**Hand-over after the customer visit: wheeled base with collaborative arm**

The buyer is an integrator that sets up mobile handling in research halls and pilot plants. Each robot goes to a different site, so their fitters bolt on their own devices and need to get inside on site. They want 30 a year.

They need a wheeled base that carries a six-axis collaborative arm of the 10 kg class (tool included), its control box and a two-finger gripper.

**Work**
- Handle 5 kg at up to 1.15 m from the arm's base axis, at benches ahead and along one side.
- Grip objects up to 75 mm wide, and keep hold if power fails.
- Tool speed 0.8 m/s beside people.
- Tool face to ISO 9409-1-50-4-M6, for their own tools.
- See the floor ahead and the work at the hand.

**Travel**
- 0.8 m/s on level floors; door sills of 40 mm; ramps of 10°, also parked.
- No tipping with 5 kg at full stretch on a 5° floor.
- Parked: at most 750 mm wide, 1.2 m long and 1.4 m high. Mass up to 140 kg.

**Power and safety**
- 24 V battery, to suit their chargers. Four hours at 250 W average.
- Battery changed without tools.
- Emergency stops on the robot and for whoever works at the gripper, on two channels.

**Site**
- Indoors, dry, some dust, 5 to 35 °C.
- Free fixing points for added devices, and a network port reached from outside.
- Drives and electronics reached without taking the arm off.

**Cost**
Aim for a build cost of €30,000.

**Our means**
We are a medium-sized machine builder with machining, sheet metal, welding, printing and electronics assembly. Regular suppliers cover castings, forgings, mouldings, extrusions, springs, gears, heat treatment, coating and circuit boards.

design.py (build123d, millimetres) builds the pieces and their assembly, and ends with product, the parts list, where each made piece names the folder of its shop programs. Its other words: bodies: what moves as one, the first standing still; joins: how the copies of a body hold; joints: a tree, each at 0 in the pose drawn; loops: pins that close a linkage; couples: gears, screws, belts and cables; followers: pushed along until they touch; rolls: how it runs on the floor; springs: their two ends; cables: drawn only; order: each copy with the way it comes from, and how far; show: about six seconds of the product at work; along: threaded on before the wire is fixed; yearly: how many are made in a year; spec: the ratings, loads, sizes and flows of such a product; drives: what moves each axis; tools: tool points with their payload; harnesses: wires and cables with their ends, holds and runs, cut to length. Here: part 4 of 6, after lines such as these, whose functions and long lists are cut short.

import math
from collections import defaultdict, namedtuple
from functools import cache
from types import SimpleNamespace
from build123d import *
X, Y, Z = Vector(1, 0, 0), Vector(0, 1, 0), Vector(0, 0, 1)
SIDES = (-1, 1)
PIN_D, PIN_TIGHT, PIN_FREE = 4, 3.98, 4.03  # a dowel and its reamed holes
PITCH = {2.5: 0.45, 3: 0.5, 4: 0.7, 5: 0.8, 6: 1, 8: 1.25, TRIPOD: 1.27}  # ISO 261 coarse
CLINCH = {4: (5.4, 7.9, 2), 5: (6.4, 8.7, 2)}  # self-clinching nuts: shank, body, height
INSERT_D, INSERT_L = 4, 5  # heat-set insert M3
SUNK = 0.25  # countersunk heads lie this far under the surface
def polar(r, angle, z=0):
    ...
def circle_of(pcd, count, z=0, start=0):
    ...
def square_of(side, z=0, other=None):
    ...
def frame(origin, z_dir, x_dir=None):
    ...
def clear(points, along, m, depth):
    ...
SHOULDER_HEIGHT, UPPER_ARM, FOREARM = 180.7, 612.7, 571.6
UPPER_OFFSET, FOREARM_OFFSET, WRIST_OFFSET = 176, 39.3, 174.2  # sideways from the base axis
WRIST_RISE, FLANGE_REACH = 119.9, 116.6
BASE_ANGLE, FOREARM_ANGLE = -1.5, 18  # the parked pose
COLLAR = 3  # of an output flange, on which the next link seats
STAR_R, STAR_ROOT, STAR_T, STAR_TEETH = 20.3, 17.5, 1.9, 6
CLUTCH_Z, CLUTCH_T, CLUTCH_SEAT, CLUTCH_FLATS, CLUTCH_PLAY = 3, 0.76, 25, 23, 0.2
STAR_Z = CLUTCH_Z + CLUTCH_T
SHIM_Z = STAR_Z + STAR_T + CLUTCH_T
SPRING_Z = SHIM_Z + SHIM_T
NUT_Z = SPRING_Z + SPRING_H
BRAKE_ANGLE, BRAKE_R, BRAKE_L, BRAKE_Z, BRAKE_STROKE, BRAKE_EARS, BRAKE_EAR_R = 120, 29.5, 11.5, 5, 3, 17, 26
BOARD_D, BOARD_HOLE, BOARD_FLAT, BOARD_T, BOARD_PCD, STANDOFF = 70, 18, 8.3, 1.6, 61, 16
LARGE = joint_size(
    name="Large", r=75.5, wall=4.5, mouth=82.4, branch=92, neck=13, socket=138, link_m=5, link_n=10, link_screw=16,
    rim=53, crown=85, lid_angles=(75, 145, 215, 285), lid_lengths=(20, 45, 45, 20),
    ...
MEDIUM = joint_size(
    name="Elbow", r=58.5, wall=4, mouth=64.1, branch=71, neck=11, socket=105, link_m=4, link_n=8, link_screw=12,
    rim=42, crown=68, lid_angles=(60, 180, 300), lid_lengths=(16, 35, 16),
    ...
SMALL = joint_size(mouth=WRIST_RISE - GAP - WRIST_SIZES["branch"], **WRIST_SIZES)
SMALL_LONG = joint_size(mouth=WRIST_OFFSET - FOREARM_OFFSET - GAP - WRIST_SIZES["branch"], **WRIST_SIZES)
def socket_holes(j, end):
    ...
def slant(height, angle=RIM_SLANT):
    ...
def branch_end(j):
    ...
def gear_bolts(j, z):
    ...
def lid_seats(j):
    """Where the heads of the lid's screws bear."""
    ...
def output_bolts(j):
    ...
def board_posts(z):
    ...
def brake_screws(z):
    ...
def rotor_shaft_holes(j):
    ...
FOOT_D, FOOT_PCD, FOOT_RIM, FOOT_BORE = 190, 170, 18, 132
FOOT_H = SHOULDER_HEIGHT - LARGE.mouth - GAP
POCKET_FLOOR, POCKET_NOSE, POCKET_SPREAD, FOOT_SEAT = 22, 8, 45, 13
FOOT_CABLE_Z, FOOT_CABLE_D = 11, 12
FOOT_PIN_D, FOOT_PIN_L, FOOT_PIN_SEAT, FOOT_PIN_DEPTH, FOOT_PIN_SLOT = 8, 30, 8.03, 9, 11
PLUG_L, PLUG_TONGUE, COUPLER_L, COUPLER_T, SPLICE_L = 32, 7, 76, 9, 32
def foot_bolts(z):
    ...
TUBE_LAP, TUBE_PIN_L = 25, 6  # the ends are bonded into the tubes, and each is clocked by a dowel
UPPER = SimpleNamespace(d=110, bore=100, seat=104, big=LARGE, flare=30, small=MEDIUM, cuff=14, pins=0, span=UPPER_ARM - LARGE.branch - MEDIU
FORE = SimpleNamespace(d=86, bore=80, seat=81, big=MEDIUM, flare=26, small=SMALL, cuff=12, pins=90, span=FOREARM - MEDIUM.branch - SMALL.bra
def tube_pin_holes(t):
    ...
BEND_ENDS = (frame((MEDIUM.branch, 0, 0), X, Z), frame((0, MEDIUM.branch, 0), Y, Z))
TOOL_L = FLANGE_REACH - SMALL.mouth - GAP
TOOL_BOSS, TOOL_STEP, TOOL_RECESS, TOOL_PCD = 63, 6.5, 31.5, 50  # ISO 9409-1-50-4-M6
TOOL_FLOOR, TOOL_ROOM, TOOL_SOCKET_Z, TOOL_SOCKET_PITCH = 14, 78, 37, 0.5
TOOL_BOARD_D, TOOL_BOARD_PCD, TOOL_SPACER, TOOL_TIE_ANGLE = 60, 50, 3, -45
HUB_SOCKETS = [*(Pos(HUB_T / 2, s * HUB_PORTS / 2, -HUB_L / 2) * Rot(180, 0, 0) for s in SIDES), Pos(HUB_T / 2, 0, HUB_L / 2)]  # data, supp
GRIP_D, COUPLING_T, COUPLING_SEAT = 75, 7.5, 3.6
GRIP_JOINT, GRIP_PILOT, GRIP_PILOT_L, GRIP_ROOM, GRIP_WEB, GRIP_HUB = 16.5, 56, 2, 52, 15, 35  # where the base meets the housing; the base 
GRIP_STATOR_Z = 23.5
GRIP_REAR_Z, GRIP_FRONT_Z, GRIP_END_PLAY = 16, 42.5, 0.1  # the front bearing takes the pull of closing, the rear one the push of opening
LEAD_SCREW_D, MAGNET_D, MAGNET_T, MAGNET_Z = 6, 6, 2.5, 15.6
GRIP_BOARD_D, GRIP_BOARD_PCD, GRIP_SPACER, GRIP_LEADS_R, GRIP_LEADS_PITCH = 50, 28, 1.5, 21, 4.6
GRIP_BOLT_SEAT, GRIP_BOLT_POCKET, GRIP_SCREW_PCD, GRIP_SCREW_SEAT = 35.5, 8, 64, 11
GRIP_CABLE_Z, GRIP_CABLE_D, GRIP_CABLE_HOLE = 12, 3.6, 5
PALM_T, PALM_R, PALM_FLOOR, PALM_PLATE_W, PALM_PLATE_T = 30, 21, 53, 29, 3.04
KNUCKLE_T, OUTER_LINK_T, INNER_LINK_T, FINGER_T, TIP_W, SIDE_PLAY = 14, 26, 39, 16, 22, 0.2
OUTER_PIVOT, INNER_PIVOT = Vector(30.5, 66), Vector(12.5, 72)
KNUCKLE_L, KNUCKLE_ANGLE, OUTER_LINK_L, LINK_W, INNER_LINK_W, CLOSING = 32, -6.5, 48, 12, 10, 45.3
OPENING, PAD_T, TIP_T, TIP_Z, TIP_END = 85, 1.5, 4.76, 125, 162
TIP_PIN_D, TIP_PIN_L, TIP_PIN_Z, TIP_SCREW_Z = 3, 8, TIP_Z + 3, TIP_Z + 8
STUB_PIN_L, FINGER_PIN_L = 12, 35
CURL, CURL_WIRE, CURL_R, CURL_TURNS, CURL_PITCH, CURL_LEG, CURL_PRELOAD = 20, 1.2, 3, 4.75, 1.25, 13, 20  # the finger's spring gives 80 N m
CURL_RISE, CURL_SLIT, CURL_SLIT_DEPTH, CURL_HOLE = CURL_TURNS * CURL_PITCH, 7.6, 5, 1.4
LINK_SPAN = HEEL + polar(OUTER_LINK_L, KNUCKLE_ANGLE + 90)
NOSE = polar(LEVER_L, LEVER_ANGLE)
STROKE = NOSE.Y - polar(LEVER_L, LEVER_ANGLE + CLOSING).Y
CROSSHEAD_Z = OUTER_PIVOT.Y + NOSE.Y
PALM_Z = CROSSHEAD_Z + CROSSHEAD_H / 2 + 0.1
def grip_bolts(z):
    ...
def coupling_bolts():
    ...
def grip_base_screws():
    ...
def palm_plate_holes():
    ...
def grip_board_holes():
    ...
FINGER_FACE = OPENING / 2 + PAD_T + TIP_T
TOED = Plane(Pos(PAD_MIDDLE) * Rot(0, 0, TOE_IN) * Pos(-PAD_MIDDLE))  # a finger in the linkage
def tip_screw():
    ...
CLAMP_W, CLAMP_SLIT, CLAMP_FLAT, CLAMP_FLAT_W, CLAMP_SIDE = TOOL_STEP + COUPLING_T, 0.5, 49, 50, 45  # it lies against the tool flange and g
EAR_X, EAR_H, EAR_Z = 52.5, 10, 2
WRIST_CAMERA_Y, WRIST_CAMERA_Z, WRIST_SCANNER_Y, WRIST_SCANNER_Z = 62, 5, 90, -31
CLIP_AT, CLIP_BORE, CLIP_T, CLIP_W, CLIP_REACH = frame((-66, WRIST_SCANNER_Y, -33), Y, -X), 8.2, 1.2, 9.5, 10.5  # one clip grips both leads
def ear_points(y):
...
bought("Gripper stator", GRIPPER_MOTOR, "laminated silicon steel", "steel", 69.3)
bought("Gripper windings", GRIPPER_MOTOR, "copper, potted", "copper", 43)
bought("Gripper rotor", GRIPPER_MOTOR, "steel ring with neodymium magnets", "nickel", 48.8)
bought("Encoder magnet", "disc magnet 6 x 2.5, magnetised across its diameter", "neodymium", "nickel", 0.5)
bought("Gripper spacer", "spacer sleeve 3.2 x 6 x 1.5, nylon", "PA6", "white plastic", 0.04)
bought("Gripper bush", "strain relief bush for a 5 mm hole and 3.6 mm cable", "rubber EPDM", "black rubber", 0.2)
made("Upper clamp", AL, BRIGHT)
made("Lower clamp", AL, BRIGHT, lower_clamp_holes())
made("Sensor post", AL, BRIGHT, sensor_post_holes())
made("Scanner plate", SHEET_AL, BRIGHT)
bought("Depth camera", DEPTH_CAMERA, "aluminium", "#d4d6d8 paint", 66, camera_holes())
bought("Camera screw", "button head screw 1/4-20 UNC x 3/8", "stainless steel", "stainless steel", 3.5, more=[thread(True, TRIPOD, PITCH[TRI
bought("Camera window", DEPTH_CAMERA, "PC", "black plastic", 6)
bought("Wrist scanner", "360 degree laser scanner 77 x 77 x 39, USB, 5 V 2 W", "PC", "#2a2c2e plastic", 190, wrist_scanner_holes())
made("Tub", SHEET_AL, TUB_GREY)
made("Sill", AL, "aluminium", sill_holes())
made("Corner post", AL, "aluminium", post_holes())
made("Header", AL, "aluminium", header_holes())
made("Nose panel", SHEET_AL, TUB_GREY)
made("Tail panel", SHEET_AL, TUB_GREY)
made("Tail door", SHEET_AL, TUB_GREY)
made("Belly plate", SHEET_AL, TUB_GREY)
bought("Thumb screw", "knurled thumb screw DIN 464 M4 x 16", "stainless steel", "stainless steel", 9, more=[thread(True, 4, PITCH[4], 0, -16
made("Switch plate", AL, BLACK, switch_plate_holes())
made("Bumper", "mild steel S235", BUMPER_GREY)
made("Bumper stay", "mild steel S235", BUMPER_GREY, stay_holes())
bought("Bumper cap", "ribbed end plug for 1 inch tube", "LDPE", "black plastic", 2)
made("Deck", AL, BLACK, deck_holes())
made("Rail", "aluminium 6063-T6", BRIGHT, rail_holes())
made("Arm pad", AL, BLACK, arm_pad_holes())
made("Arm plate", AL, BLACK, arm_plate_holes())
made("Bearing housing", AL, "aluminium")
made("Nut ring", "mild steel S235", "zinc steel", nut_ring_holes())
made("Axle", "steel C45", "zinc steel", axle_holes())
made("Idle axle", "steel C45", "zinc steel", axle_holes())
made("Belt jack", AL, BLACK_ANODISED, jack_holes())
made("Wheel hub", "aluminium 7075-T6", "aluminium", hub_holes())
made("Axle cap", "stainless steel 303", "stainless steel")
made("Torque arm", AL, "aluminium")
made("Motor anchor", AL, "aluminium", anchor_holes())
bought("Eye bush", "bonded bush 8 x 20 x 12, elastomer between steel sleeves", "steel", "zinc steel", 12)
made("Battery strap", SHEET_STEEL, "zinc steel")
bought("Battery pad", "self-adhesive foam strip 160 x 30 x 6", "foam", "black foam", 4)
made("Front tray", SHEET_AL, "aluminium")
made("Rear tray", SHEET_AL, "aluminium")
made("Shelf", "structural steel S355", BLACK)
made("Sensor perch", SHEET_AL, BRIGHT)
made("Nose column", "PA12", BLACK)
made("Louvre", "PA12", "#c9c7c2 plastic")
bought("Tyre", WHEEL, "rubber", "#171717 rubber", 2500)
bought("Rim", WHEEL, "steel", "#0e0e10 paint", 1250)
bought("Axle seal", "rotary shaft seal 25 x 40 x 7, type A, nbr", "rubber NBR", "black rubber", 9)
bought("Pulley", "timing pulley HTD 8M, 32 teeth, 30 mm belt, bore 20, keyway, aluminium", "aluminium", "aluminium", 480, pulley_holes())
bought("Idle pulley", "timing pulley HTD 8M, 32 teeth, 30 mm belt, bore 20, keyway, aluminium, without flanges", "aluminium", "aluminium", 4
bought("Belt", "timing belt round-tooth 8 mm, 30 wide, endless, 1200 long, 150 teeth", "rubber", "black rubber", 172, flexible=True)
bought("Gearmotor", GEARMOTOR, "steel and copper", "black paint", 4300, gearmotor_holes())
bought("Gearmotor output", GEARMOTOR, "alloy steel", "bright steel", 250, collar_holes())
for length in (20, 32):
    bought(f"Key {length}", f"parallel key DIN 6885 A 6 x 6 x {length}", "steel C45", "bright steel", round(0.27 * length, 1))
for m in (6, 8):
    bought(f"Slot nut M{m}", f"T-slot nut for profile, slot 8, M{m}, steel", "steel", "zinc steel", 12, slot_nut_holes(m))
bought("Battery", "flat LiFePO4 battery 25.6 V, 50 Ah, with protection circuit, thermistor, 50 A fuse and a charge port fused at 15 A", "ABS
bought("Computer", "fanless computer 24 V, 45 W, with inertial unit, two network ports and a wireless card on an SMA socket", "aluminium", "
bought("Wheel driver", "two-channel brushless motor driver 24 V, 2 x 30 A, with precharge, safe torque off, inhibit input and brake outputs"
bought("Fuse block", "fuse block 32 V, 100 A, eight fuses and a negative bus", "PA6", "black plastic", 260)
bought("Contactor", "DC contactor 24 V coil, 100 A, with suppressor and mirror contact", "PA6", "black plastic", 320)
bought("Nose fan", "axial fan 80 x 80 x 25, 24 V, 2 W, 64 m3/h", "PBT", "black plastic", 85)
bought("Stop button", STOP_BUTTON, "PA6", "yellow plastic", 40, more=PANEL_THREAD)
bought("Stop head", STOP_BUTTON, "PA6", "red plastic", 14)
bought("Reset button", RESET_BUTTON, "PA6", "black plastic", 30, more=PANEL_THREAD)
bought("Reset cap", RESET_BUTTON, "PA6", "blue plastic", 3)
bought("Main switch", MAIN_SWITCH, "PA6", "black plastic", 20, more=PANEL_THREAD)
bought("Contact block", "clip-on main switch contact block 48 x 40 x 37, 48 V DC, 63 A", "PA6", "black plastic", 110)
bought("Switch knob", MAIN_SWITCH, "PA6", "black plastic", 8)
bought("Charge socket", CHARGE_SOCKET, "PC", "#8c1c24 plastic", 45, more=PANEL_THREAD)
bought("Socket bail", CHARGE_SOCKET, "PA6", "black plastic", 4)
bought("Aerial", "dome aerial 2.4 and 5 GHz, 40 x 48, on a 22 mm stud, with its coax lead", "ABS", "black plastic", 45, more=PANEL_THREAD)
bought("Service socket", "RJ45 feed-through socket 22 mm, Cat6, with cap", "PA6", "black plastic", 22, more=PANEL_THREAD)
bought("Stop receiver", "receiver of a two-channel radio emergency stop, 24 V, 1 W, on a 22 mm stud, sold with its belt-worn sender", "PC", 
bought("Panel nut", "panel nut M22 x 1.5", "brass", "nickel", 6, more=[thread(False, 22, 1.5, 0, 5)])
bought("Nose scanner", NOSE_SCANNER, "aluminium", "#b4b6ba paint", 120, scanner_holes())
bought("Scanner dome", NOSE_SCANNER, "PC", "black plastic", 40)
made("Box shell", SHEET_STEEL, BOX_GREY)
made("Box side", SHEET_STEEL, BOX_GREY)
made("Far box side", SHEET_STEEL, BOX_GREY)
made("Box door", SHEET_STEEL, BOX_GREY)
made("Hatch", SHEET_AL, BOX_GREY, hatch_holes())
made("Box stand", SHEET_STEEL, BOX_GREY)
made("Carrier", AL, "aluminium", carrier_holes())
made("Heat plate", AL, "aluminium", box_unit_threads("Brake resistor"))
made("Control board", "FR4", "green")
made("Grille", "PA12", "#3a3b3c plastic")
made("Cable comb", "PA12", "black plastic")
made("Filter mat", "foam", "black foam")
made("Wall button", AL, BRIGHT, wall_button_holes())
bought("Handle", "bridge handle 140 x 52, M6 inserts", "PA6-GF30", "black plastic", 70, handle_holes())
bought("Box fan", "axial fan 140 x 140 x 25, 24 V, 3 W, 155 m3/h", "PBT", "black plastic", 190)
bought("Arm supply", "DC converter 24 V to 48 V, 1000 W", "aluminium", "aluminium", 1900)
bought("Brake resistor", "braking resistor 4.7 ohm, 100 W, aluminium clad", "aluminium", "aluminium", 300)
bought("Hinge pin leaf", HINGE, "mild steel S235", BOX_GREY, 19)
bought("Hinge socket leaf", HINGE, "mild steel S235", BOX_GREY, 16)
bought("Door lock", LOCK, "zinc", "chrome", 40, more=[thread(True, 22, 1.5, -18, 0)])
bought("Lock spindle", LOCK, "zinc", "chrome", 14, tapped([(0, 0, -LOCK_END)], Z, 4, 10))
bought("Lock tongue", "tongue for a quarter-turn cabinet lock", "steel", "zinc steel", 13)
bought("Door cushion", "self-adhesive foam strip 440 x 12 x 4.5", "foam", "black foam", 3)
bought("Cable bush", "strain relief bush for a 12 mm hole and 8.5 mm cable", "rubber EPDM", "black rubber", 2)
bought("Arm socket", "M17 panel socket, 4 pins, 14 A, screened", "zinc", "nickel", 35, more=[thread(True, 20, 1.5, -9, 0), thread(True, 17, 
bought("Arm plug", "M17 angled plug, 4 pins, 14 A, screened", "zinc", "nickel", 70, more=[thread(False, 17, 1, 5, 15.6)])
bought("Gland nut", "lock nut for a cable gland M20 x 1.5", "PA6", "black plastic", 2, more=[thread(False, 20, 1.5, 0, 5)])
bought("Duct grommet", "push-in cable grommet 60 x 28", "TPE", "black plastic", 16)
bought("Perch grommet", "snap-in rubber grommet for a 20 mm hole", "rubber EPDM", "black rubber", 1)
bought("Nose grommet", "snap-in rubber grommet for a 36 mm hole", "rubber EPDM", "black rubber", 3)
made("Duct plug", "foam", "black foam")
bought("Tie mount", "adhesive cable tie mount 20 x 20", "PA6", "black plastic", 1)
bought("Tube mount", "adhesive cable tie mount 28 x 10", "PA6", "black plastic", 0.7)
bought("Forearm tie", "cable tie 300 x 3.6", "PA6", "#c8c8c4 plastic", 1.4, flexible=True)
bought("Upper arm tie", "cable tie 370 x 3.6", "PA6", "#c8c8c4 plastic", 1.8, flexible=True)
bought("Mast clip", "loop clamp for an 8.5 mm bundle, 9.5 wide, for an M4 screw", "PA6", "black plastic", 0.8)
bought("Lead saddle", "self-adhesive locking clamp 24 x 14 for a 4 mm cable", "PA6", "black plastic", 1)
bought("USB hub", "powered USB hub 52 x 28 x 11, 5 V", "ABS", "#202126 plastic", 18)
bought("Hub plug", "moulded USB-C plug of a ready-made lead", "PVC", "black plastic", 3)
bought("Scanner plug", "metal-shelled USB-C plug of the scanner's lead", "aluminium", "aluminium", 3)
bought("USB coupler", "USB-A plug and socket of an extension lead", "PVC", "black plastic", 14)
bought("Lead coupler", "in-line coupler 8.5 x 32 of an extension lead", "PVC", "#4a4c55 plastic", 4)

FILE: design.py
PIECES.update({**{f"{which} ring {number}": {"bought": f"BEARING {number}"} for which in ("Inner", "Outer") for number in (6005, 6001, 6800)}, "Axle bolt": {"bought": "ISO4017 M8x20", "finish": "stainless steel"},
               **{f"{name} pin": {"bought": f"ISO2338 {PIN_D}x{length}"} for name, length in (("Pivot", PALM_T), ("Stub", STUB_PIN_L), ("Link", OUTER_LINK_T), ("Finger", FINGER_PIN_L))},
               "Tip pin": {"bought": f"ISO2338 {TIP_PIN_D}x{TIP_PIN_L}"}, "Tool dowel": {"bought": "ISO2338 6x14"},
               "Tube pin": {"bought": f"ISO2338 {PIN_D}x{TUBE_PIN_L}"}, "Foot pin": {"bought": f"ISO2338 {FOOT_PIN_D}x{FOOT_PIN_L}"}, "Jack screw": {"bought": f"ISO4026 M6x{JACK_SCREW}"},
               "Set screw": {"bought": "ISO4026 M6x10"}, "Washer": {"bought": "ISO7089 M8"}, "Insert": {"bought": f"INSERT M3x{INSERT_L}"},
               "Stud": {"bought": "STUD M5x15", "finish": BOX_GREY}, "Lock nut": {"bought": "ISO7040 M5"}, **{f"Clinch nut M{m}": {"bought": f"CLINCH M{m}"} for m in CLINCH}})

# ================================================================ how they go together
# Black screws are alloy steel (cap screws class 12.9), the others A2-70. All but the thumb screws are set in medium thread locker, as are the clutch nuts.
CAP, BUTTON, FLUSH = "ISO4762", "ISO7380", "ISO10642"
SCREW_NAMES = {CAP: "Cap screw", BUTTON: "Button screw", FLUSH: "Countersunk screw"}
HERE, MOUNTS = Location(), {}


def copy(piece, place=HERE, body="chassis"):
    """Places one more copy of a piece on a body, and gives its name."""
    PLACES[piece].append(place)
    BODIES.setdefault(body, []).append(name := f"{piece}-{len(PLACES[piece])}")
    return name


def point(place, *p):
    return (place * Pos(Vector(*p))).position


def way(place, direction):
    return point(place, direction) - place.position


def put(names, direction=None, travel=40, then=(), **words):
    """One step. then: the further moves of a way in that isn't straight, from the place outward."""
    step = {"put": [names] if isinstance(names, str) else list(names), **words}
    if then:
        return {**step, "path": [Vector(direction) * travel, *then]}
    return step if direction is None else {**step, "from": direction, "travel": travel}


def group(name, steps, direction=None, travel=40, **words):
    return [{"group": name, "steps": steps}, put("@" + name, direction, travel, **words)]


def screws(standard, d, length, holes, place=HERE, body="chassis", black=False, then=()):
    """Puts a screw in each hole, and gives the steps that drive them."""
    size = f"M{d}x{length}"
    piece = f"{'Black ' + SCREW_NAMES[standard].lower() if black else SCREW_NAMES[standard]} {size}"
    PIECES[piece] = {"bought": f"{standard} {size}", "finish": "blackened steel" if black else "stainless steel"}
    sets = defaultdict(list)
    for h in holes:
        name = copy(piece, place * frame(h.at + h.along * (SUNK if h.sink else 0), -h.along), body)
        sets[tuple(round(v, 6) + 0 for v in way(place, -h.along))].append(name)
    return [put(names, direction, length + 2, then) for direction, names in sets.items()]


def nuts(m, holes, sheet, place=HERE, body="chassis"):
    """Presses a self-clinching nut into the far end of each hole."""
    sets = defaultdict(list)
    for h in holes:
        name = copy(f"Clinch nut M{m}", place * frame(h.at + h.along * h.depth, h.along), body)
        JOINS.append([name, sheet, "press"])
        sets[tuple(round(v, 6) + 0 for v in way(place, h.along))].append(name)
    return [put(sheet), *(put(names, direction, 8) for direction, names in sets.items())]


def with_inserts(piece, side, place):
    """Melts four inserts into the back of a grille, and sets it on its wall."""
    host, inserts = copy(piece, place), [copy("Insert", place * frame(p, -Z)) for p in square_of(side)]
    JOINS.extend([name, host, "press"] for name in inserts)  # pressed in hot
    return group(f"{host} with inserts", [put(host), put(inserts, way(place, -Z), 10)], way(place, Z))


def hinge(name, on, moves, place, span=None, **words):
    JOINTS.append({"name": name, "type": "hinge", "on": on, "moves": moves, "at": place.position, "axis": way(place, Z), **({"range": span} if span else {}), **words})


def slide(name, on, moves, at, axis, travel, **words):
    JOINTS.append({"name": name, "type": "slide", "on": on, "moves": moves, "at": at, "axis": axis, "range": [0, travel], **words})


def bearing(number, place, turning, still):
    return [copy(f"Inner ring {number}", place, turning), copy(f"Outer ring {number}", place, still)]


def panel_unit(names, place, thickness, body="chassis", then=()):
    """Steps for a unit that goes through a 22 mm hole and takes a nut behind it."""
    return [put(names, way(place, Z), 60), put(copy("Panel nut", place * Pos(0, 0, -thickness - 5), body), way(place, -Z), 45, then)]


def push_button(name, pieces, place, thickness, travel, then=()):
    unit = [copy(pieces[0], place), copy(pieces[1], place, f"{name} head")]
    slide(f"{name} button", "chassis", f"{name} head", place.position, way(place, -Z), travel, holds_by=unit)
    return panel_unit(unit, place, thickness, then=then)


def tie_mounts(host, places, piece="Tie mount"):
    """Sticks a mount on at each place; a bundle passes it along the place's x."""
    for name, at in places.items():
        MOUNTS[name] = copy(piece, at, next(body for body, names in BODIES.items() if host in names)), at
        JOINS.append([MOUNTS[name][0], host, "glue"])
    return [put(MOUNTS[name][0], way(at, Z)) for name, at in places.items()]


def cased(name, place, length):
    return [put(copy(name, place), way(place, Z), 60), *screws(BUTTON, 4, length, clear(unit_bolts(name), -Z, 4, 0), place)]


# ---------------------------------------------------------------- running gear
CORNERS = {(-1, -1): "left front wheel", (1, -1): "left rear wheel", (-1, 1): "right front wheel", (1, 1): "right rear wheel"}
PULLEYS, TYRES = {}, {}
ORDER += nuts(4, tub_nuts(), copy("Tub"))
for end, side in IDLE + DRIVEN:
    wheel, at, out, driven = CORNERS[end, side], axle_frame(end, side), Y * side, (end, side) in DRIVEN
    axle, shell, seal = copy("Axle" if driven else "Idle axle", at, wheel), copy("Bearing housing", at), copy("Axle seal", at * Pos(0, 0, SEAL_Z))
    inner, outer = (bearing(6005, at * Pos(0, 0, z), wheel, "chassis") for z in (END_FLOAT, BEARING_SPAN))
    keys = [copy(f"Key {length}", at * Pos(0, 0, z), wheel) for z, length in KEYS[:2 + driven]]
    pulley = PULLEYS[end, side] = copy("Pulley" if driven else "Idle pulley", at * Pos(0, 0, PULLEY_Z), wheel)
    spindle = group(f"{wheel} spindle", [put(axle), put(inner, -out, 120), put(outer, out, 60)], -out, 90)
    ORDER += group(f"{wheel} axle", [put(shell), put(seal, -out, 55), *spindle, put(keys, Z, 10)], out, 120)
    ORDER += [put(copy("Nut ring", at * Pos(0, 0, -TUB_T - NUT_RING_T)), -out, 110), *screws(CAP, 6, 20, bearing_housing_holes(), at, black=True)]
    if driven:  # the slack belt comes on with the flanged pulley, and slides sideways onto the plain one
        belt = copy("Belt", frame((0, side * (TUB_Y + PULLEY_Z - 4 - BELT_W / 2), AXLE_Z), -Y, X))
        ORDER += group(f"{wheel} belt", [put(pulley), put(belt, in_place="wound")], -out, 100)
        COUPLES.append({"follows": CORNERS[-end, side], "drive": wheel, "between": [PULLEYS[-end, side], pulley], "belt": belt})
    else:
        ORDER += [put(copy("Belt jack", at), out), *screws(BUTTON, 5, 12, jack_bolts(end, side)),
                  put(copy("Jack screw", at * frame((0, -HOUSING_R - JACK_SCREW, JACK / 2), -Y)), way(at, -Y)), put(pulley, -out, 60)]
    ORDER.append(put(copy("Set screw", at * frame((0, STUB_D / 2 + 9.99, PULLEY_Z + 6 - PULLEY_L), Y), wheel), way(at, Y), 15))
    JOINS += [[seal, shell, "press"], *([key, axle, "press"] for key in keys), *([b[0], axle, "press"] for b in (inner, outer))]
    hinge(wheel, "chassis", wheel, frame(at.position, -Y))
for end, side in DRIVEN:
    wheel, at, out = CORNERS[end, side], motor_frame(end, side), Y * side
    motor, arm, bush = [copy("Gearmotor", at), copy("Gearmotor output", at, wheel)], copy("Torque arm", at), copy("Eye bush", at * Pos(EYE))
    ORDER += group(f"{wheel} motor", [put(arm), put(bush, out), put(motor, -out), *screws(BUTTON, 6, 14, motor_bolts(), at), put(copy("Motor anchor", at), -out),
                                      *screws(CAP, 8, 30, clear([EYE + Z * EYE_BUSH[2]], -Z, 8, 0), at, black=True)], path=[-out * 45, Z * 300])
    ORDER += [*screws(BUTTON, 6, 16, anchor_bolts(end, side)), put(copy("Set screw", at * frame((STUB_D / 2 - KEY_DEPTH + KEY + 10, 0, collar_holes()[0].at.Z), X), wheel), Z, 200)]
    JOINS.append([bush, arm, "press"])
    DRIVES.append({"joint": wheel, "by": motor, "rated": 56, "peak": 80, "speed": 348, "brake": True})  # turning on the spot takes 55 N m at a tyre friction of 0.8

# ---------------------------------------------------------------- nose and tail, each built on the bench
SWITCH_AT, CHARGE_AT = (frame((-TUB_END, WINDOW_Y, z), -X, Z) for z in (SWITCH_Z, CHARGE_Z))
SERVICE_AT, AERIAL_AT = frame((TUB_X, SERVICE_Y, SERVICE_Z), X, Z), Pos(AERIAL_X, AERIAL_Y, DECK_TOP)
NOSE_CAMERA_AT, SCANNER_AT = Pos(NOSE_CAMERA_X, 0, PERCH_TOP), Pos(SCANNER_X, 0, SHELF_TOP + PERCH_T)
nose = [put(copy("Switch plate"), X, 15), *screws(BUTTON, 4, 8, clear(on_nose(SWITCH_ROW + SWITCH_HEAD_ROW), X, 4, 0)), *screws(BUTTON, 4, 6, switch_plate_holes()[-1:])]
nose += panel_unit([copy("Main switch", SWITCH_AT), copy("Switch knob", SWITCH_AT, "switch knob")], SWITCH_AT, SWITCH_PLATE_T)
nose += panel_unit([copy("Charge socket", CHARGE_AT), copy("Socket bail", CHARGE_AT)], CHARGE_AT, SWITCH_PLATE_T)
nose.append(put(copy("Nose grommet", frame((-TUB_END, 0, NOSE_CABLE_Z), -X)), -X))
JOINS += [["Contact block-1", "Main switch-1", "clamp"], ["Nose grommet-1", "Nose panel-1", "snap"]]
nose += [*with_inserts("Louvre", NOSE_FAN_HOLES, frame((-TUB_X, VENT_Y, VENT_Z), -X, -Y)), put(copy("Nose fan", frame((-TUB_END, VENT_Y, VENT_Z), X, Y)), X)]
nose += screws(CAP, 3, 35, clear([(25 - TUB_END, y, z) for y, z in nose_fan_points()], -X, 3, 0))
nose += [*group("shelf", nuts(4, shelf_holes(), copy("Shelf")), -X), *screws(BUTTON, 4, 12, clear([(-TUB_X - SHELF_T, y, z) for y, z in SHELF_ROW], X, 4, 0))]
nose += [put(copy("Nose column"), -X, 150), *screws(BUTTON, 4, 10, clear([h.at - X * 4 for h in column_nuts()], X, 4, 0)),
         *screws(BUTTON, 4, 8, clear(column_bolts(SHELF_TOP + COLUMN_WALL), -Z, 4, 0))]
nose += group("nose camera", [put(copy("Sensor perch")), put(copy("Perch grommet", frame((PERCH_BACK, 0, PERCH_HOLE_Z), -X)), -X),
                              put([copy("Depth camera", NOSE_CAMERA_AT), copy("Camera window", NOSE_CAMERA_AT)], Z), put(copy("Camera screw", frame(perch_camera_holes()[0].at, -Z)), -Z, 12)], Z)
nose += [*screws(BUTTON, 4, 8, clear(perch_bolts(SHELF_TOP + PERCH_T), -Z, 4, 0)), put([copy("Nose scanner", SCANNER_AT), copy("Scanner dome", SCANNER_AT)], -X, 90),
         *screws(BUTTON, 3, 10, scanner_bolts(SHELF_TOP - SHELF_T, 0))]
hinge("main switch", "chassis", "switch knob", SWITCH_AT, [0, 90], holds_by=["Main switch-1", "Switch knob-1"])
for end, name, fittings in ((-1, "Nose", nose), (1, "Tail", panel_unit(copy("Service socket", SERVICE_AT), SERVICE_AT, TUB_T))):
    turn = Rot(0, 0, 90 + 90 * end)
    bars = [copy("Sill", turn), *(copy("Corner post", Pos(end * BAR_X, side * POST_Y) * turn) for side in SIDES), copy("Header", turn * Pos(-TUB_END, 0, TUB_TOP) * Rot(180, 0, 0))]
    bumper = copy("Bumper", turn * Pos(-BUMPER_X, 0, SILL_Z))
    stays = [copy("Bumper stay", turn * Pos(-BUMPER_X, s * STAY_Y, SILL_Z)) for s in SIDES]
    caps = {copy("Bumper cap", at): way(at, Z) for at in (turn * Pos(-BUMPER_X, 0, SILL_Z) * bumper_end(s) for s in SIDES)}
    row = PANEL_ROW if end < 0 else [p for p in PANEL_ROW + SHELF_ROW if p not in TAIL_DOOR_ROW]
    JOINS += [*([stay, bumper, "weld"] for stay in stays), *([cap, bumper, "press"] for cap in caps)]  # TIG
    ORDER += group(name, [
        *nuts(4, column_nuts() * (end < 0), copy(f"{name} panel", turn)), *(put(bar, X * -end) for bar in bars), *screws(BUTTON, 4, 10, clear(on_nose(row), X, 4, 0), turn, black=True),
        *fittings, *group(f"{name} bumper", [put(bumper), put(stays, X * -end), *(put(*cap) for cap in caps.items())], X * end, 150),
        *screws(CAP, 8, 45, clear([(BAR - TUB_END, s * STAY_Y, SILL_Z) for s in SIDES], -X, 8, 0), turn)], X * end, 80)
    ORDER += screws(BUTTON, 5, 12, sill_bolts(end)) + screws(BUTTON, 5, 12, post_bolts(end, -1) + post_bolts(end, 1), black=True)

# ---------------------------------------------------------------- battery, electronics, deck and wheels
LANES, LANE_TIES = {"battery": 343, "charge": 318, "nose": 295}, {"rear": 140, "middle": 0, "front": -140}  # where the leads are tied along the right wall
BAY = Pos(0, 0, TRAY_TOP)
STRAP_TOP = STRAP_H + STRAP_T
STRAP_MOUNTS = ({"network": BAY * Pos(STRAP_X[0], -70, STRAP_TOP), "driver": BAY * frame((STRAP_X[0], 20, STRAP_TOP), Z, Y)}, {"arm": BAY * Pos(STRAP_X[1], 30, STRAP_TOP)})
DECK_MOUNTS = {name: frame((x, y, TUB_TOP), -Z, X) for name, x, y in (("stop", 228, -4), ("nose stop rear", 90, -110), ("nose stop front", -120, -110), ("aerial rear", 215, -70), ("aerial front", -60, -20))}
ORDER += tie_mounts("Tub-1", {"floor rear": Pos(95, 100, FLOOR_TOP), "floor front": Pos(-20, 120, FLOOR_TOP)})
for end, name in ((-1, "Front tray"), (1, "Rear tray")):
    tray = copy(name, BAY)
    steps = [*nuts(4, tray_holes(end), tray, BAY), *(step for unit, at in TRAY_UNITS[end].items() for step in cased(unit, BAY * at, 8))]
    if end < 0:
        steps += tie_mounts(tray, {"computer": BAY * frame((-TRAY_X, 100, 0), Z, Y)})
    else:
        steps += tie_mounts(tray, {f"{motor} motor": BAY * frame((BAY_FRONT - TRAY_T, y, 20), -X, Z) for motor, y in (("front", 100), ("rear", 145))})
        steps += tie_mounts(tray, {f"service {tie}": BAY * frame((x, y, -TRAY_T), -Z, X) for tie, x, y in (("rear", 120, 85), ("front", -20, 35))})
        steps.append(put(copy("Battery pad", BAY * frame((BAY_FRONT, BATTERY_Y, 20), -X, Z)), X))
        for x, mounts in zip(STRAP_X, STRAP_MOUNTS):
            strap = copy("Battery strap", BAY * Pos(x, BATTERY_Y))
            steps += group(f"{strap} with nuts", nuts(4, strap_holes(), strap, BAY * Pos(x, BATTERY_Y)) + tie_mounts(strap, mounts), Z, 60) + screws(BUTTON, 4, 8, strap_bolts(x), BAY)
    ORDER += group(name, steps, path=[X * -end * 7, Z * 180]) + screws(BUTTON, 4, 10, tray_bolts(end, -1) + tray_bolts(end, 1), black=True)
ORDER += tie_mounts("Tub-1", {f"{lane} {tie}": frame((x, TUB_IN, z), -Y, X) for lane, z in LANES.items() for tie, x in LANE_TIES.items()})
ORDER += [put(copy("Contact block", SWITCH_AT), X, 25, [Z * 100]), put(copy("Battery", BAY * Pos(BATTERY_X, BATTERY_Y)), X, 540)]
rails = [copy("Rail", Pos(0, s * RAIL_Y, DECK_TOP)) for s in SIDES]
ORDER += group("deck", [put(copy("Deck")), put([*rails, copy("Arm pad")], Z), *screws(BUTTON, 5, 10, rail_bolts()), *screws(BUTTON, 6, 16, clear(pad_bolts(TUB_TOP), Z, 6, 0)),
                        *push_button("stop", ("Stop button", "Stop head"), Pos(STOP_X, STOP_Y, DECK_TOP), DECK_T, 5),
                        *push_button("nose stop", ("Stop button", "Stop head"), Pos(-STOP_X, -STOP_Y, DECK_TOP), DECK_T, 5),
                        *panel_unit(copy("Aerial", AERIAL_AT), AERIAL_AT, DECK_T), *tie_mounts("Deck-1", DECK_MOUNTS)], Z, 60)
ORDER += screws(FLUSH, 4, 10, deck_screws()) + screws(BUTTON, 4, 8, lip_bolts())
for at in (Pos(end * BELLY_X, 0, TUB_FLOOR) for end in SIDES):
    ORDER += [put(copy("Belly plate", at), -Z), *screws(BUTTON, 4, 10, clear(belly_bolts(-BELLY_T), Z, 4, 0), at, black=True)]
ORDER += group("tail door", [put(copy("Tail door")), put(copy("Battery pad", BAY * frame((TUB_X, BATTERY_Y, 25), X, Z)), -X)], X, 150)
ORDER.append(put([copy("Thumb screw", frame((TUB_X + TAIL_DOOR_T, y, z), X)) for y, z in TAIL_DOOR_ROW], X))
JOINS += [["Battery pad-1", "Rear tray-1", "glue"], ["Battery pad-2", "Tail door-1", "glue"]]
for m, holes, towards in ((8, plate_front_bolts(), -1), (6, plate_flush_bolts()[:2], 1), (6, plate_flush_bolts()[2:], 1)):
    ORDER.append(put([copy(f"Slot nut M{m}", Pos(h.at.X, h.at.Y, PLATE_LOW - RAIL_LIP)) for h in holes], X * towards, RAIL_X + 20 - towards * holes[0].at.X))
ORDER += [put(copy("Arm plate"), Z), put([copy("Washer", Pos(h.at)) for h in plate_front_bolts()], Z)]
ORDER += screws(CAP, 8, 18, plate_front_bolts(), Pos(0, 0, 1.6)) + screws(FLUSH, 6, 16, plate_flush_bolts()) + screws(BUTTON, 3, 6, wing_screws())
ORDER.append(put(copy("Duct grommet", Pos(DUCT_X, 0, PLATE_TOP)), Z))
COMBS = {side: copy("Cable comb", Pos(COIL_X, side * COIL_R, PLATE_TOP)) for side in SIDES}
ORDER += [put(COMBS.values(), Z), *screws(BUTTON, 4, 8, clear(comb_bolts(PLATE_TOP + COMB_FOOT), -Z, 4, 0))]
for (end, side), wheel in CORNERS.items():
    at, out = axle_frame(end, side), Y * side
    TYRES[wheel] = copy("Tyre", frame(point(at, 0, 0, WHEEL_Z), Y, -Z), wheel)
    ORDER += [put(copy("Wheel hub", at, wheel), out), put(copy("Axle cap", at * Pos(0, 0, HUB_END), wheel), out), put(copy("Axle bolt", at * Pos(0, 0, HUB_END + 7), wheel), out)]
    ORDER += [put([copy("Rim", at * Pos(0, 0, WHEEL_Z), wheel), TYRES[wheel]], out, 100), *screws(CAP, 8, 16, clear(circle_of(WHEEL_PCD, 4, WHEEL_Z + DISC_T / 2, 25), -Z, 8, 0), at, wheel)]

# ---------------------------------------------------------------- the arm
FOOT_AT = Pos(ARM_X, 0, PLATE_TOP)
ARM = FOOT_AT * Rot(0, 0, BASE_ANGLE) * Pos(0, 0, SHOULDER_HEIGHT)
DOWN_FOREARM = Vector(-math.sin(math.radians(FOREARM_ANGLE)), 0, -math.cos(math.radians(FOREARM_ANGLE)))
ELBOW = Z * UPPER_ARM
WRIST = ELBOW + DOWN_FOREARM * FOREARM
Axis6 = namedtuple("Axis6", "name size at case output")  # at: the housing's frame; case, output: the bodies that carry housing and output flange
AXES = [Axis6("base", LARGE, ARM * frame((0, 0, 0), Z, Y), "shoulder link", "chassis"),
        Axis6("shoulder", LARGE, ARM * frame(Y * UPPER_OFFSET, Y, Z), "upper arm", "shoulder link"),
        Axis6("elbow", MEDIUM, ARM * frame(ELBOW + Y * UPPER_OFFSET, Y, -Z), "upper arm", "forearm"),
        Axis6("wrist 1", SMALL_LONG, ARM * frame(WRIST + Y * FOREARM_OFFSET, -Y, -DOWN_FOREARM), "forearm", "first wrist link"),
        Axis6("wrist 2", SMALL, ARM * frame(WRIST + Y * WRIST_OFFSET, -Z, -Y), "first wrist link", "second wrist link"),
        Axis6("wrist 3", SMALL, ARM * frame(WRIST + Y * WRIST_OFFSET + Z * WRIST_RISE, X, -Z), "second wrist link", "hand")]
BEND_AT = ARM * frame(ELBOW + Y * FOREARM_OFFSET, Y.cross(DOWN_FOREARM), Y)
FLANGE_AT = AXES[5].at * Pos(0, 0, -FLANGE_REACH) * Rot(0, 0, 180)
UPPER_AT, FORE_AT = AXES[1].at * branch_end(LARGE), BEND_AT * BEND_ENDS[1]
ELBOW_RANGE = [180 - FOREARM_ANGLE + s * 165 for s in SIDES]  # 165 each way from straight, where wrist and shoulder meet; the drive itself turns 360 each way
# The base drive has its whole range, but on this platform the shoulder passes the control box only from about -5 to 185; the controller's limits keep it there.
LID_WAYS = {"base": [Y * -400], "wrist 3": [Y * 300]}  # round the parked arm
BANDS, LIDS = [], []


def drive_frame(axis):
    return axis.at * Pos(0, 0, axis.size.face)


def board_frame(axis):
    return drive_frame(axis) * Pos(0, 0, axis.size.can_top + STANDOFF)


def connect(j, end, socket, body):
    """The radial screws of one connection; its band is stretched over them at the end."""
    name = copy(f"{j.name} band", end * Pos(0, 0, -j.neck), body)
    JOINS.append([name, socket, "press"])  # it grips by its own stretch, in a groove
    BANDS.append(put(name, in_place="opened"))
    return screws(FLUSH, j.link_m, j.link_screw, socket_holes(j, end), body=body)

def build_joint(axis, end):
    """One joint, built on the bench. end: the socket that takes its output flange. Gives its housing and the steps."""
    j, case, output, spinning = axis.size, axis.case, axis.output, f"{axis.name} rotor"
    at, lidward = drive_frame(axis), way(axis.at, Z)
    out_at, top = end * Pos(0, 0, COLLAR), drive_frame(axis) * Pos(0, 0, j.can_top)
    part = lambda name, place, body: copy(f"{j.name} {name}", place, body)
    shell = copy("Long wrist housing" if j is SMALL_LONG else f"{j.name} housing", axis.at, case)
    reducer = [part("reducer case", at, case), part("reducer output", out_at, output), part("reducer input", at, spinning)]
    shaft, can = part("rotor shaft", at, spinning), part("motor can", at, case)
    coils, magnets = part("stator", at * Pos(0, 0, j.stator), case), part("rotor", at * Pos(0, 0, j.stator), spinning)
    rear, steady = bearing(6806, at * Pos(0, 0, j.bearing), spinning, case), bearing("R1212", at * Pos(0, 0, j.steady), output, spinning)
    *clutch, nut = (copy(name, top * Pos(0, 0, z), spinning) for name, z in (
        ("Clutch plate", CLUTCH_Z), ("Brake star", STAR_Z), ("Clutch plate", STAR_Z + STAR_T), ("Clutch shim", SHIM_Z), (f"{j.name} clutch spring", SPRING_Z), ("Clutch nut", NUT_Z)))
    fast_ring, slow_ring = copy("Motor encoder ring", top, spinning), copy("Output encoder ring", top, output)
    board, guide = copy("Drive board", board_frame(axis), case), copy("Wire guide", board_frame(axis), case)
    brake_at = top * Rot(0, 0, BRAKE_ANGLE)
    brake = [copy("Brake solenoid", brake_at, case), copy("Brake pin", brake_at, f"{axis.name} brake pin")]
    flange, tube, slider = part("output flange", out_at, output), part("cable tube", out_at, output), part("slide ring", end, output)
    drive = [put(reducer), *group(f"{axis.name} shaft", [put(shaft), put(steady, -lidward, 60), put(magnets, lidward, 60), put(rear, lidward)], lidward),
             *screws(FLUSH, j.in_m, j.in_length, rotor_shaft_holes(j), at, spinning, True), *group(f"{axis.name} stator", [put(can), put(coils, -lidward, 90)], lidward, 100),
             *(put(name, lidward) for name in (*clutch, nut, fast_ring)), put(brake, way(brake_at, X)), *screws(CAP, 2.5, 6, clear(brake_screws(1.5), -Z, 2.5, 0), top, case),
             put([copy("Standoff", top * Pos(p), case) for p in board_posts(0)], lidward)]
    # The tube goes into its bearing first, and the flange is screwed down over it with the glue still wet: so the bond sets with the tube in line.
    steps = [put(shell), *group(f"{axis.name} drive", drive, -lidward, 140), *screws(CAP, j.bolt, j.bolt_length, clear(gear_bolts(j, j.seat - j.flange_t), Z, j.bolt, 0), at, case, True),
             put(tube, -lidward, 150), put(flange, -lidward), *screws(CAP, j.out_m, j.out_length, output_bolts(j), out_at, output, True), put(slow_ring, lidward, 60),
             *group(f"{axis.name} board", [put(board), put(guide, lidward)], lidward, 60), *screws(CAP, 3, 6, clear(board_posts(BOARD_T), -Z, 3, 0), board_frame(axis), case), put(slider, -lidward)]
    # No bond is broken to take it apart: drawing the output flange strips the output ring off against the shaft's end, the nut unscrews, and the can slides off its bearing.
    JOINS.extend([[coils, can, "glue"], [magnets, shaft, "glue"], [rear[0], shaft, "press"], [steady[1], shaft, "glue"],
                  [fast_ring, nut, "glue"], [tube, flange, "glue"], [slow_ring, tube, "press"], [guide, board, "glue"]])
    carried = output in ("chassis", "shoulder link")  # base and shoulder stand on their outputs
    hinge(axis.name, *((output, case) if carried else (case, output)), at, ELBOW_RANGE if j is MEDIUM else [-360, 360])
    hinge(spinning, case, spinning, at)
    slide(f"{axis.name} brake", case, f"{axis.name} brake pin", point(brake_at, BRAKE_R, 0, BRAKE_Z), way(brake_at, -X), BRAKE_STROKE)  # drawn pulled back, as under power; without it the pin stands 2.3 deep between the teeth
    COUPLES.append({"follows": spinning, "drive": axis.name, "ratio": 100 if carried else -100, "between": [reducer[2], reducer[1]], "unit": True})
    DRIVES.append({"joint": axis.name, "by": [coils, magnets], "rated": j.rated, "peak": j.peak, "speed": j.speed, "brake": True})
    DRIVES.append({"joint": f"{axis.name} brake", "by": brake, "rated": 1, "peak": 3, "speed": 100})
    aside = LID_WAYS.get(axis.name, ())
    LIDS.extend([put(part("gasket", axis.at * Location(slant(j.rim)), case), lidward, j.r, aside), put(part("lid", axis.at, case), lidward, j.r, aside)])
    for seat, length in zip(lid_seats(j), j.lid_lengths):
        LIDS.extend(screws(CAP, 3, length, clear([seat], -Z, 3, 0), axis.at, case, then=aside and [lidward * 14, *aside]))
    return shell, steps


def build_tube(link, t, at, body):
    flare, tube, cuff = copy(f"{link} flare", at, body), copy(f"{link} tube", at * Pos(0, 0, t.flare), body), copy(f"{link} cuff", at * Pos(0, 0, t.span) * Rot(180, 0, 0), body)
    pins = [copy("Tube pin", at * Pos(0, 0, t.flare) * frame(h.at, h.along), body) for h in tube_pin_holes(t)]
    JOINS.extend([[flare, tube, "glue"], [cuff, tube, "glue"], [pins[0], flare, "press"], [pins[1], cuff, "press"]])  # structural epoxy, pinned before it sets
    seats = {"near": (t.flare + TUBE_LAP + 20, -Z), "far": (t.span - t.cuff - TUBE_LAP - 20, Z)}
    mounts = tie_mounts(tube, {f"{link} {name}": at * frame((0, t.bore / 2, z), -Y, Z) for name, (z, _) in seats.items()}, "Tube mount")
    mounts = [put(step["put"], step["from"], 10, [way(at, out) * 70]) for step, (_, out) in zip(mounts, seats.values())]
    return group(f"{link} tube", [put(tube), *mounts, put(flare, way(at, -Z)), put(cuff, way(at, Z)), put(pins, way(at, polar(1, t.pins)), 10)], way(at, Z))


def on_output(axis, end, socket):
    """Sets a joint with its output flange into a socket that is already there."""
    shell, steps = build_joint(axis, end)
    ORDER.extend(group(f"{axis.name} joint", steps, way(end, Z), 25) + connect(axis.size, end, socket, axis.output))
    return shell


def on_branch(axis, end):
    """Sets a joint with its branch onto a tube, or onto the output flange of the joint before."""
    shell, steps = build_joint(axis, end)
    ORDER.extend(group(f"{axis.name} joint", steps, way(axis.at, -X), 25) + connect(axis.size, axis.at * branch_end(axis.size), shell, axis.case))
    return shell


pins = [copy("Foot pin", Pos(p)) for p in arm_pins(DECK_TOP)]
JOINS += [[pin, "Arm pad-1", "press"] for pin in pins]
ORDER += [put(pins, Z), put(copy("Foot", FOOT_AT), Z), *screws(CAP, 8, 30, clear(foot_bolts(FOOT_SEAT), -Z, 8, 0), FOOT_AT, black=True), put(copy("Cable bush", FOOT_AT * frame((FOOT_D / 2, 0, FOOT_CABLE_Z), X)), X)]
shell = on_output(AXES[0], FOOT_AT * Pos(0, 0, FOOT_H), "Foot-1")
shell = on_output(AXES[1], AXES[0].at * branch_end(LARGE), shell)
ORDER += build_tube("Upper arm", UPPER, UPPER_AT, "upper arm") + connect(LARGE, UPPER_AT, shell, "upper arm")
on_branch(AXES[2], BEND_AT * BEND_ENDS[0])
ORDER += [put(copy("Elbow bend", BEND_AT, "forearm"), way(BEND_AT, -X)), *connect(MEDIUM, BEND_AT * BEND_ENDS[0], "Elbow bend-1", "forearm")]
ORDER += build_tube("Forearm", FORE, FORE_AT, "forearm") + connect(MEDIUM, FORE_AT, "Elbow bend-1", "forearm")
on_branch(AXES[3], AXES[4].at * branch_end(SMALL))
on_branch(AXES[4], AXES[5].at * branch_end(SMALL))
on_branch(AXES[5], FLANGE_AT * Pos(0, 0, TOOL_L))
ORDER[-SMALL.link_n:] = [put(step["put"], step["from"], 20, [X * -300]) if step["from"][1] < -0.8 else step for step in ORDER[-SMALL.link_n:]]  # these screws face the forearm
TOOLWARD = way(FLANGE_AT, -Z)
TOOL_BOARD_AT, TOOL_SOCKET_AT = FLANGE_AT * Pos(0, 0, TOOL_FLOOR + TOOL_SPACER), FLANGE_AT * frame((-SMALL.r, 0, TOOL_SOCKET_Z), -X, -Z)
ORDER += group("tool flange", [
    put(copy("Tool flange", FLANGE_AT, "hand")), put([copy("Board spacer", FLANGE_AT * Pos(p), "hand") for p in circle_of(TOOL_BOARD_PCD, 2, TOOL_FLOOR, 90)], -TOOLWARD, 50),
    put(copy("Tool board", TOOL_BOARD_AT, "hand"), -TOOLWARD, 50), *screws(CAP, 3, 10, clear(circle_of(TOOL_BOARD_PCD, 2, BOARD_T, 90), -Z, 3, 0), TOOL_BOARD_AT, "hand"),
    put(copy("Tool socket", TOOL_SOCKET_AT, "hand"), -Z), put(copy("Tool dowel", FLANGE_AT * Pos(TOOL_PCD / 2, 0, -7.2), "hand"), TOOLWARD)], TOOLWARD)
ORDER += connect(SMALL, FLANGE_AT * Pos(0, 0, TOOL_L), "Tool flange-1", "hand") + LIDS + BANDS
JOINS.append(["Tool dowel-1", "Tool flange-1", "press"])

# ---------------------------------------------------------------- wrist sensors and gripper
HAND = FLANGE_AT * frame((0, 0, 0), -Z, Y)  # z toward the fingertips, y up
CLAMP_AT = HAND * Pos(0, 0, COUPLING_T - CLAMP_W / 2)
WRIST_CAMERA_AT, WRIST_SCANNER_AT = CLAMP_AT * frame((0, WRIST_CAMERA_Y, WRIST_CAMERA_Z), Y, -Z), CLAMP_AT * frame((0, WRIST_SCANNER_Y, WRIST_SCANNER_Z), Y, -Z)
ORDER += [put(copy("Gripper coupling", HAND, "hand"), TOOLWARD), *screws(BUTTON, 6, 10, coupling_bolts(), HAND, "hand")]
ORDER += group("wrist sensors", [
    put(copy("Sensor post", CLAMP_AT * Location(Plane.YZ), "hand")), *group("scanner plate", nuts(4, clip_nut(), copy("Scanner plate", CLAMP_AT, "hand"), CLAMP_AT, "hand"), Z),
    *screws(FLUSH, 4, 10, scanner_plate_screws(), CLAMP_AT, "hand"),
    put([copy("Depth camera", WRIST_CAMERA_AT, "hand"), copy("Camera window", WRIST_CAMERA_AT, "hand")], Z), put(copy("Camera screw", CLAMP_AT * frame(wrist_camera_bolt()[0].at, -Y), "hand"), -Z, 22),
    put(copy("Wrist scanner", WRIST_SCANNER_AT, "hand"), Z), *screws(BUTTON, 3, 8, wrist_scanner_bolts(), CLAMP_AT, "hand"),
    put(copy("Mast clip", CLAMP_AT * CLIP_AT, "hand"), Z), *screws(BUTTON, 4, 8, clear([Z * 2 * CLIP_T], -Z, 4, 0), CLAMP_AT * CLIP_AT, "hand"),
    put(copy("Upper clamp", CLAMP_AT, "hand"), -Z), *screws(CAP, 4, 12, upper_clamp_bolts(), CLAMP_AT, "hand")], Z, 60)
ORDER += [put(copy("Lower clamp", CLAMP_AT * Rot(0, 0, 180), "hand"), -Z, 60), *screws(CAP, 4, 20, clear(ear_points(EAR_H), -Y, 4, 0), CLAMP_AT, "hand")]
JOINS += [["Upper clamp-1", "Gripper coupling-1", "clamp"], ["Lower clamp-1", "Gripper coupling-1", "clamp"]]
HUB_AT = FORE_AT * Rot(0, 0, -12) * Pos(FORE.d / 2, 0, 384)
TIES = {"Forearm": (FORE_AT, FORE, 4, (261, 50)), "Upper arm": (UPPER_AT, UPPER, -137, (285,))}  # where the leads lie round the tube, and the ties along it
COUPLER_AT = FORE_AT * Rot(0, 0, 4) * Pos(FORE.d / 2, 0, 180)
SPLICES_AT = [Pos(-173, 100 + s * 4.6, 1214) for s in SIDES]
ORDER += [put(copy(name, at, "forearm"), way(at, X)) for name, at in (("USB hub", HUB_AT), ("USB coupler", COUPLER_AT))]
JOINS += [[name, "Forearm tube-1", "glue"] for name in ("USB hub-1", "USB coupler-1")]  # foam tape
SADDLE_AT = AXES[3].at * Rot(0, 0, -125) * frame((SMALL.r, 0, -60), X, Y)
ORDER.append(put(copy("Lead saddle", SADDLE_AT, "forearm"), way(SADDLE_AT, Z), 20))
JOINS.append(["Lead saddle-1", "Long wrist housing-1", "glue"])
for name, at in zip(("Hub plug", "Hub plug", "Scanner plug"), HUB_SOCKETS):
    plug = copy(name, HUB_AT * at, "forearm")
    ORDER.append(put(plug, way(HUB_AT * at, Z), PLUG_TONGUE + 1, [way(HUB_AT, X) * 20, Y * -200]))
    JOINS.append([plug, "USB hub-1", "press"])
ORDER.append(put([copy("Lead coupler", at, "forearm") for at in SPLICES_AT], -X))
for link, (at, _, angle, heights) in TIES.items():
    ties = [copy(f"{link} tie", at * Rot(0, 0, angle) * Pos(0, 0, z), link.lower()) for z in heights]
    ORDER.append(put(ties, in_place="tied"))
    JOINS += [[tie, f"{link} tube-1", "tie"] for tie in ties]

FLAT, GRIP_BOARD_AT = HAND * Location(Plane.XZ), HAND * frame((0, 0, GRIP_WEB - GRIP_SPACER), -Z, X)
shell, shaft, nut = copy("Gripper housing", HAND, "hand"), copy("Lead screw", HAND, "lead screw"), copy("Crosshead", FLAT * Pos(0, CROSSHEAD_Z), "crosshead")
coils, magnets = copy("Gripper stator", HAND * Pos(0, 0, GRIP_STATOR_Z), "hand"), copy("Gripper rotor", HAND * Pos(0, 0, GRIP_STATOR_Z), "lead screw")
front, rear = bearing(6001, HAND * Pos(0, 0, GRIP_FRONT_Z), "lead screw", "hand"), bearing(6800, HAND * Pos(0, 0, GRIP_REAR_Z + GRIP_END_PLAY), "lead screw", "hand")
steps = [put(shell), put([coils, copy("Gripper windings", HAND * Pos(0, 0, GRIP_STATOR_Z), "hand")], -TOOLWARD),
         *group("gripper shaft", [put(shaft), put(magnets, -TOOLWARD), put(front, TOOLWARD, 50), put(rear, -TOOLWARD), put(copy("Encoder magnet", HAND * Pos(0, 0, MAGNET_Z), "lead screw"), -TOOLWARD)], -TOOLWARD, 80),
         put(copy("Gripper base", HAND, "hand"), -TOOLWARD), *screws(CAP, 3, 12, grip_base_screws(), HAND, "hand"),
         put([copy("Gripper spacer", GRIP_BOARD_AT * Pos(p.X, p.Y, -GRIP_SPACER), "hand") for p in grip_board_holes()], -TOOLWARD),
         put(copy("Gripper board", GRIP_BOARD_AT, "hand"), -TOOLWARD), *screws(BUTTON, 3, 8, clear(grip_board_holes(), -Z, 3, 0), GRIP_BOARD_AT, "hand"),
         put(copy("Gripper bush", HAND * frame((0, -GRIP_D / 2, GRIP_CABLE_Z), -Y), "hand"), -Z, 12),
         put(nut, TOOLWARD, 20),  # the motor draws it onto the screw
         put(copy("Palm plate", HAND * Pos(0, 0, PALM_Z), "hand"), TOOLWARD), *screws(FLUSH, 3, 8, palm_plate_holes(), HAND * Pos(0, 0, PALM_Z), "hand", True)]
JOINS += [[coils, shell, "glue"], [magnets, shaft, "glue"], ["Encoder magnet-1", shaft, "glue"], [front[0], shaft, "press"], [rear[0], shaft, "press"], ["Gripper bush-1", "Gripper base-1", "press"]]
slide("grip", "hand", "crosshead", point(HAND, 0, 0, CROSSHEAD_Z), -TOOLWARD, round(STROKE, 1))
hinge("lead screw", "hand", "lead screw", HAND * Pos(0, 0, GRIP_FRONT_Z))
COUPLES.append({"follows": "lead screw", "drive": "grip", "ratio": 360 / PITCH[LEAD_SCREW_D], "between": [shaft, nut]})
DRIVES.append({"joint": "grip", "by": [coils, magnets], "rated": 750, "peak": 1000, "speed": 25, "brake": True})
for hand, at in (("left", FLAT), ("right", FLAT * Rot(0, 180, 0))):
    knuckle, outer, inner, finger = (f"{hand} {name}" for name in ("knuckle", "outer link", "inner link", "finger"))
    knuckle_at, inner_at, toed = at * Pos(OUTER_PIVOT) * Rot(0, 0, KNUCKLE_ANGLE), at * frame(INNER_PIVOT, Z, LINK_SPAN), at * TOED.location
    heel_at, tip_at, outward = knuckle_at * Pos(KNUCKLE_L, 0), toed * frame((FINGER_FACE - TIP_T, 0, 0), X, -Z), way(toed, X)
    lever, outer_bar, inner_bar, bone = copy("Knuckle", knuckle_at, knuckle), copy("Outer link", heel_at * Rot(0, 0, 90), outer), copy("Inner link", inner_at, inner), copy("Finger", toed, finger)
    spring, pivot = copy("Finger spring", heel_at, knuckle), copy("Pivot pin", knuckle_at * Pos(0, 0, -PALM_T / 2), "hand")
    stubs = {copy("Stub pin", inner_at * frame(Z * s * INNER_LINK_T / 2, Z * -s), "hand"): way(at, Z * s) for s in SIDES}
    heel_pin, knee_pin = (copy("Link pin", heel_at * Pos(0, y, -OUTER_LINK_T / 2), outer) for y in (0, OUTER_LINK_L))
    finger_pin, tip_pin = copy("Finger pin", inner_at * Pos(LINK_SPAN.length, 0, -FINGER_PIN_L / 2), inner), copy("Tip pin", tip_at * Pos(0, TIP_PIN_Z, TIP_T - TIP_PIN_L / 2), finger)
    tip, pad = copy("Fingertip", tip_at, finger), copy("Finger pad", tip_at * Pos(0, 0, -PAD_T), finger)
    steps += [*group(f"{hand} heel", [put(outer_bar), put(spring, way(heel_at, -Y), 25), put(lever, way(heel_at, -X), 25), put(heel_pin, Z)], way(at, X)), put(pivot, Z),
              put(inner_bar, TOOLWARD), *(put(*stub, 15) for stub in stubs.items()),
              *group(f"{hand} fingertip", [put(bone), put(tip_pin, -outward, 10), put(tip, -outward, 10), *screws(BUTTON, 4, 16, tip_screw(), toed, finger, True), put(pad, -outward, 10)], TOOLWARD),
              put([knee_pin, finger_pin], Z)]
    JOINS += [*([pin, shell, "press"] for pin in (pivot, *stubs)), [heel_pin, outer_bar, "press"], [knee_pin, outer_bar, "press"], [finger_pin, inner_bar, "press"], [tip_pin, bone, "press"], [pad, tip, "glue"]]
    hinge(knuckle, "hand", knuckle, knuckle_at)
    hinge(inner, "hand", inner, inner_at)
    hinge(f"{hand} curl", knuckle, outer, heel_at * Rot(180, 0, 0), [0, CURL])
    hinge(finger, outer, finger, heel_at * Pos(0, OUTER_LINK_L))
    FOLLOWERS.append({"joint": f"{hand} curl", "between": [outer_bar, lever], "toward": -1})
    SPRINGS.append({"copy": spring, "from": [knuckle, point(heel_at, -CURL_LEG, CURL_R, -CURL_RISE / 2)], "to": [outer, point(heel_at, -CURL_R, CURL_LEG, CURL_RISE / 2)]})
    LOOPS += [{"between": [inner, finger], "at": point(at, INNER_PIVOT + LINK_SPAN), "axis": Z},
              {"between": ["crosshead", knuckle], "type": "slot", "at": point(at, OUTER_PIVOT + NOSE), "axis": Z, "along": way(at, X)}]
ORDER += [*group("gripper", steps, TOOLWARD), *screws(CAP, 4, 35, clear(grip_bolts(GRIP_BOLT_SEAT), -Z, 4, 0), HAND, "hand", True), put(copy("Tool plug", TOOL_SOCKET_AT * Pos(0, 0, 3), "hand"), -Z)]

# ---------------------------------------------------------------- control box
HINGES_AT = [Pos(HINGE_X, HINGE_Y, BOX_MID_Z + s * 95) for s in SIDES]
LOCK_AT = frame((DOOR_X, LOCK_Y, LOCK_Z), X, Y)
DOORWAY = X * 260
UNDER_LIP, OVER_LIP = [Z * -30, DOORWAY], [Z * 30, DOORWAY]
RECEIVER_AT, BOX_STOP_AT, RESET_AT = (frame((x, BOX_Y, BOX_STOP_Z), Y, X) for x in (RECEIVER_X, BOX_STOP_X, RESET_X))
ARM_SOCKET_AT = frame((*ARM_PLUG, BOX_LOW), -Z, X)
sides = [copy("Box side", Pos(0, -BOX_Y)), copy("Far box side", Pos(0, BOX_Y - BOX_T))]
pin_leaves, socket_leaves = [copy("Hinge pin leaf", at) for at in HINGES_AT], [copy("Hinge socket leaf", at, "door") for at in HINGES_AT]
studs = [copy("Stud", frame(h.at, X)) for h in stud_holes()]
cushions = [copy("Door cushion", Pos(BOX_FRONT, 0, z)) for z in (BOX_LOW + 7, BOX_TOP - 7)]
JOINS += [*([stud, "Box shell-1", "press"] for stud in studs), *([strip, "Box shell-1", "glue"] for strip in cushions)]
steps = [put(copy("Box shell")), put(studs, -X), put(sides[0], -Y), put(sides[1], Y), put(pin_leaves, Y),
         put([copy("Wall button", frame(p, -X)) for p in button_points(BOX_BACK)], -X), put(copy("Carrier"), X, 20, [Z * -11, DOORWAY]), *screws(FLUSH, 5, 12, carrier_bolts(), then=UNDER_LIP),
         put(copy("Heat plate"), X, 260), put([copy("Lock nut", frame(p, X)) for p in heat_plate_studs(CARRIER_X) + carrier_studs(CARRIER_X)], X, 260),
         put(copy("Handle", Pos(HANDLE_X, 0, BOX_TOP)), Z), *screws(BUTTON, 6, 10, clear(handle_bolts(BOX_TOP - BOX_T), Z, 6, 0), then=UNDER_LIP)]
JOINS += [*([side, "Box shell-1", "weld"] for side in sides), *([leaf, sides[1], "weld"] for leaf in pin_leaves), *([leaf, "Box door-1", "weld"] for leaf in socket_leaves)]  # TIG
for side in SIDES:
    wall, at = side * (BOX_Y - BOX_T), frame((GRILLE_X, side * BOX_Y, GRILLE_Z), Y * side, X * -side)
    steps += [put(copy("Hatch", Pos(0, wall - HATCH_T * (side > 0))), Y * -side, 40, OVER_LIP), *screws(BUTTON, 3, 6, clear([(x, side * BOX_Y, z) for x, z in HATCH_ROW], Y * -side, 3, 0)),
              put(copy("Filter mat", at), Y * side), *with_inserts("Grille", BOX_FAN_HOLES, at)]
    if side < 0:
        steps += [put(copy("Box fan", frame((GRILLE_X, wall, GRILLE_Z), Y, X)), Y, 40, UNDER_LIP), *screws(CAP, 3, 30, clear(box_fan_points(wall + 25), -Y, 3, 0), then=UNDER_LIP)]
    else:
        steps += screws(CAP, 3, 6, clear(box_fan_points(wall), Y, 3, 0), then=UNDER_LIP)
steps += [put(copy("Arm socket", ARM_SOCKET_AT), -Z), put(copy("Gland nut", Pos(*ARM_PLUG, BOX_LOW + BOX_T)), Z, 30, [DOORWAY]),
          put(copy("Duct grommet", frame((*BOX_DUCT, BOX_LOW), -Z)), -Z)]
JOINS += [["Duct grommet-1", "Arm plate-1", "snap"], ["Duct grommet-2", "Box shell-1", "snap"], ["Cable bush-1", "Foot-1", "press"], ["Perch grommet-1", "Sensor perch-1", "snap"]]
steps += panel_unit(copy("Stop receiver", RECEIVER_AT), RECEIVER_AT, BOX_T, then=[DOORWAY])
for name in BOX_UNITS:
    steps += cased(name, box_unit_frame(name), 6)
steps += [put([copy("Standoff", CONTROL_AT * Pos(p)) for p in control_posts(-STANDOFF)], X, 260), put(copy("Control board", CONTROL_AT), X, 260), *screws(CAP, 3, 6, clear(control_posts(BOARD_T), -Z, 3, 0), CONTROL_AT)]
steps += push_button("box stop", ("Stop button", "Stop head"), BOX_STOP_AT, BOX_T, 5, [DOORWAY]) + push_button("reset", ("Reset button", "Reset cap"), RESET_AT, BOX_T, 3, [DOORWAY])
steps.append(put(cushions, X))
for hand, angle in (("right", 0), ("left", 180)):
    at = Pos(BOX_MID, 0, PLATE_TOP) * Rot(0, 0, angle)
    ORDER += group(f"{hand} stand", nuts(5, stand_holes(), copy("Box stand", at), at), Z)
ORDER += screws(BUTTON, 6, 10, clear(stand_bolts(PLATE_TOP + STAND_T), -Z, 6, 0))
ORDER += group("control box", steps, Z) + screws(BUTTON, 5, 8, clear(stand_heads(BOX_LOW + BOX_T), -Z, 5, 0), then=[X * 14, *OVER_LIP])
for n, (z, rise) in enumerate(((PLATE_TOP - DUCT_PLUG_T, 88), (BOX_LOW, 35)), 1):
    ORDER.append(put(copy("Duct plug", Pos(DUCT_X, 0, z)), Z, rise, [DOORWAY]))
    JOINS.append([f"Duct plug-{n}", f"Duct grommet-{n}", "press"])
ORDER.append(put(copy("Arm plug", ARM_SOCKET_AT), -Z, 12, [DOORWAY]))
lock = [copy("Door lock", LOCK_AT, "door"), copy("Lock spindle", LOCK_AT, "latch")]
ORDER += group("door", [put(copy("Box door", body="door")), put(socket_leaves, Y), *panel_unit(lock, LOCK_AT, BOX_T, "door"), put(copy("Lock tongue", LOCK_AT, "latch"), -X),
                        *screws(CAP, 4, 8, clear([(0, 0, -LOCK_REACH - TONGUE_T)], Z, 4, 0), LOCK_AT, "latch")], Z, 18, then=[X * 60])
hinge("door", "chassis", "door", HINGES_AT[0], [0, 180])
hinge("latch", "door", "latch", LOCK_AT, [0, 90], holds_by=lock)  # drawn open, as the door is hung; at 90 the tongue lies 9 behind the lip
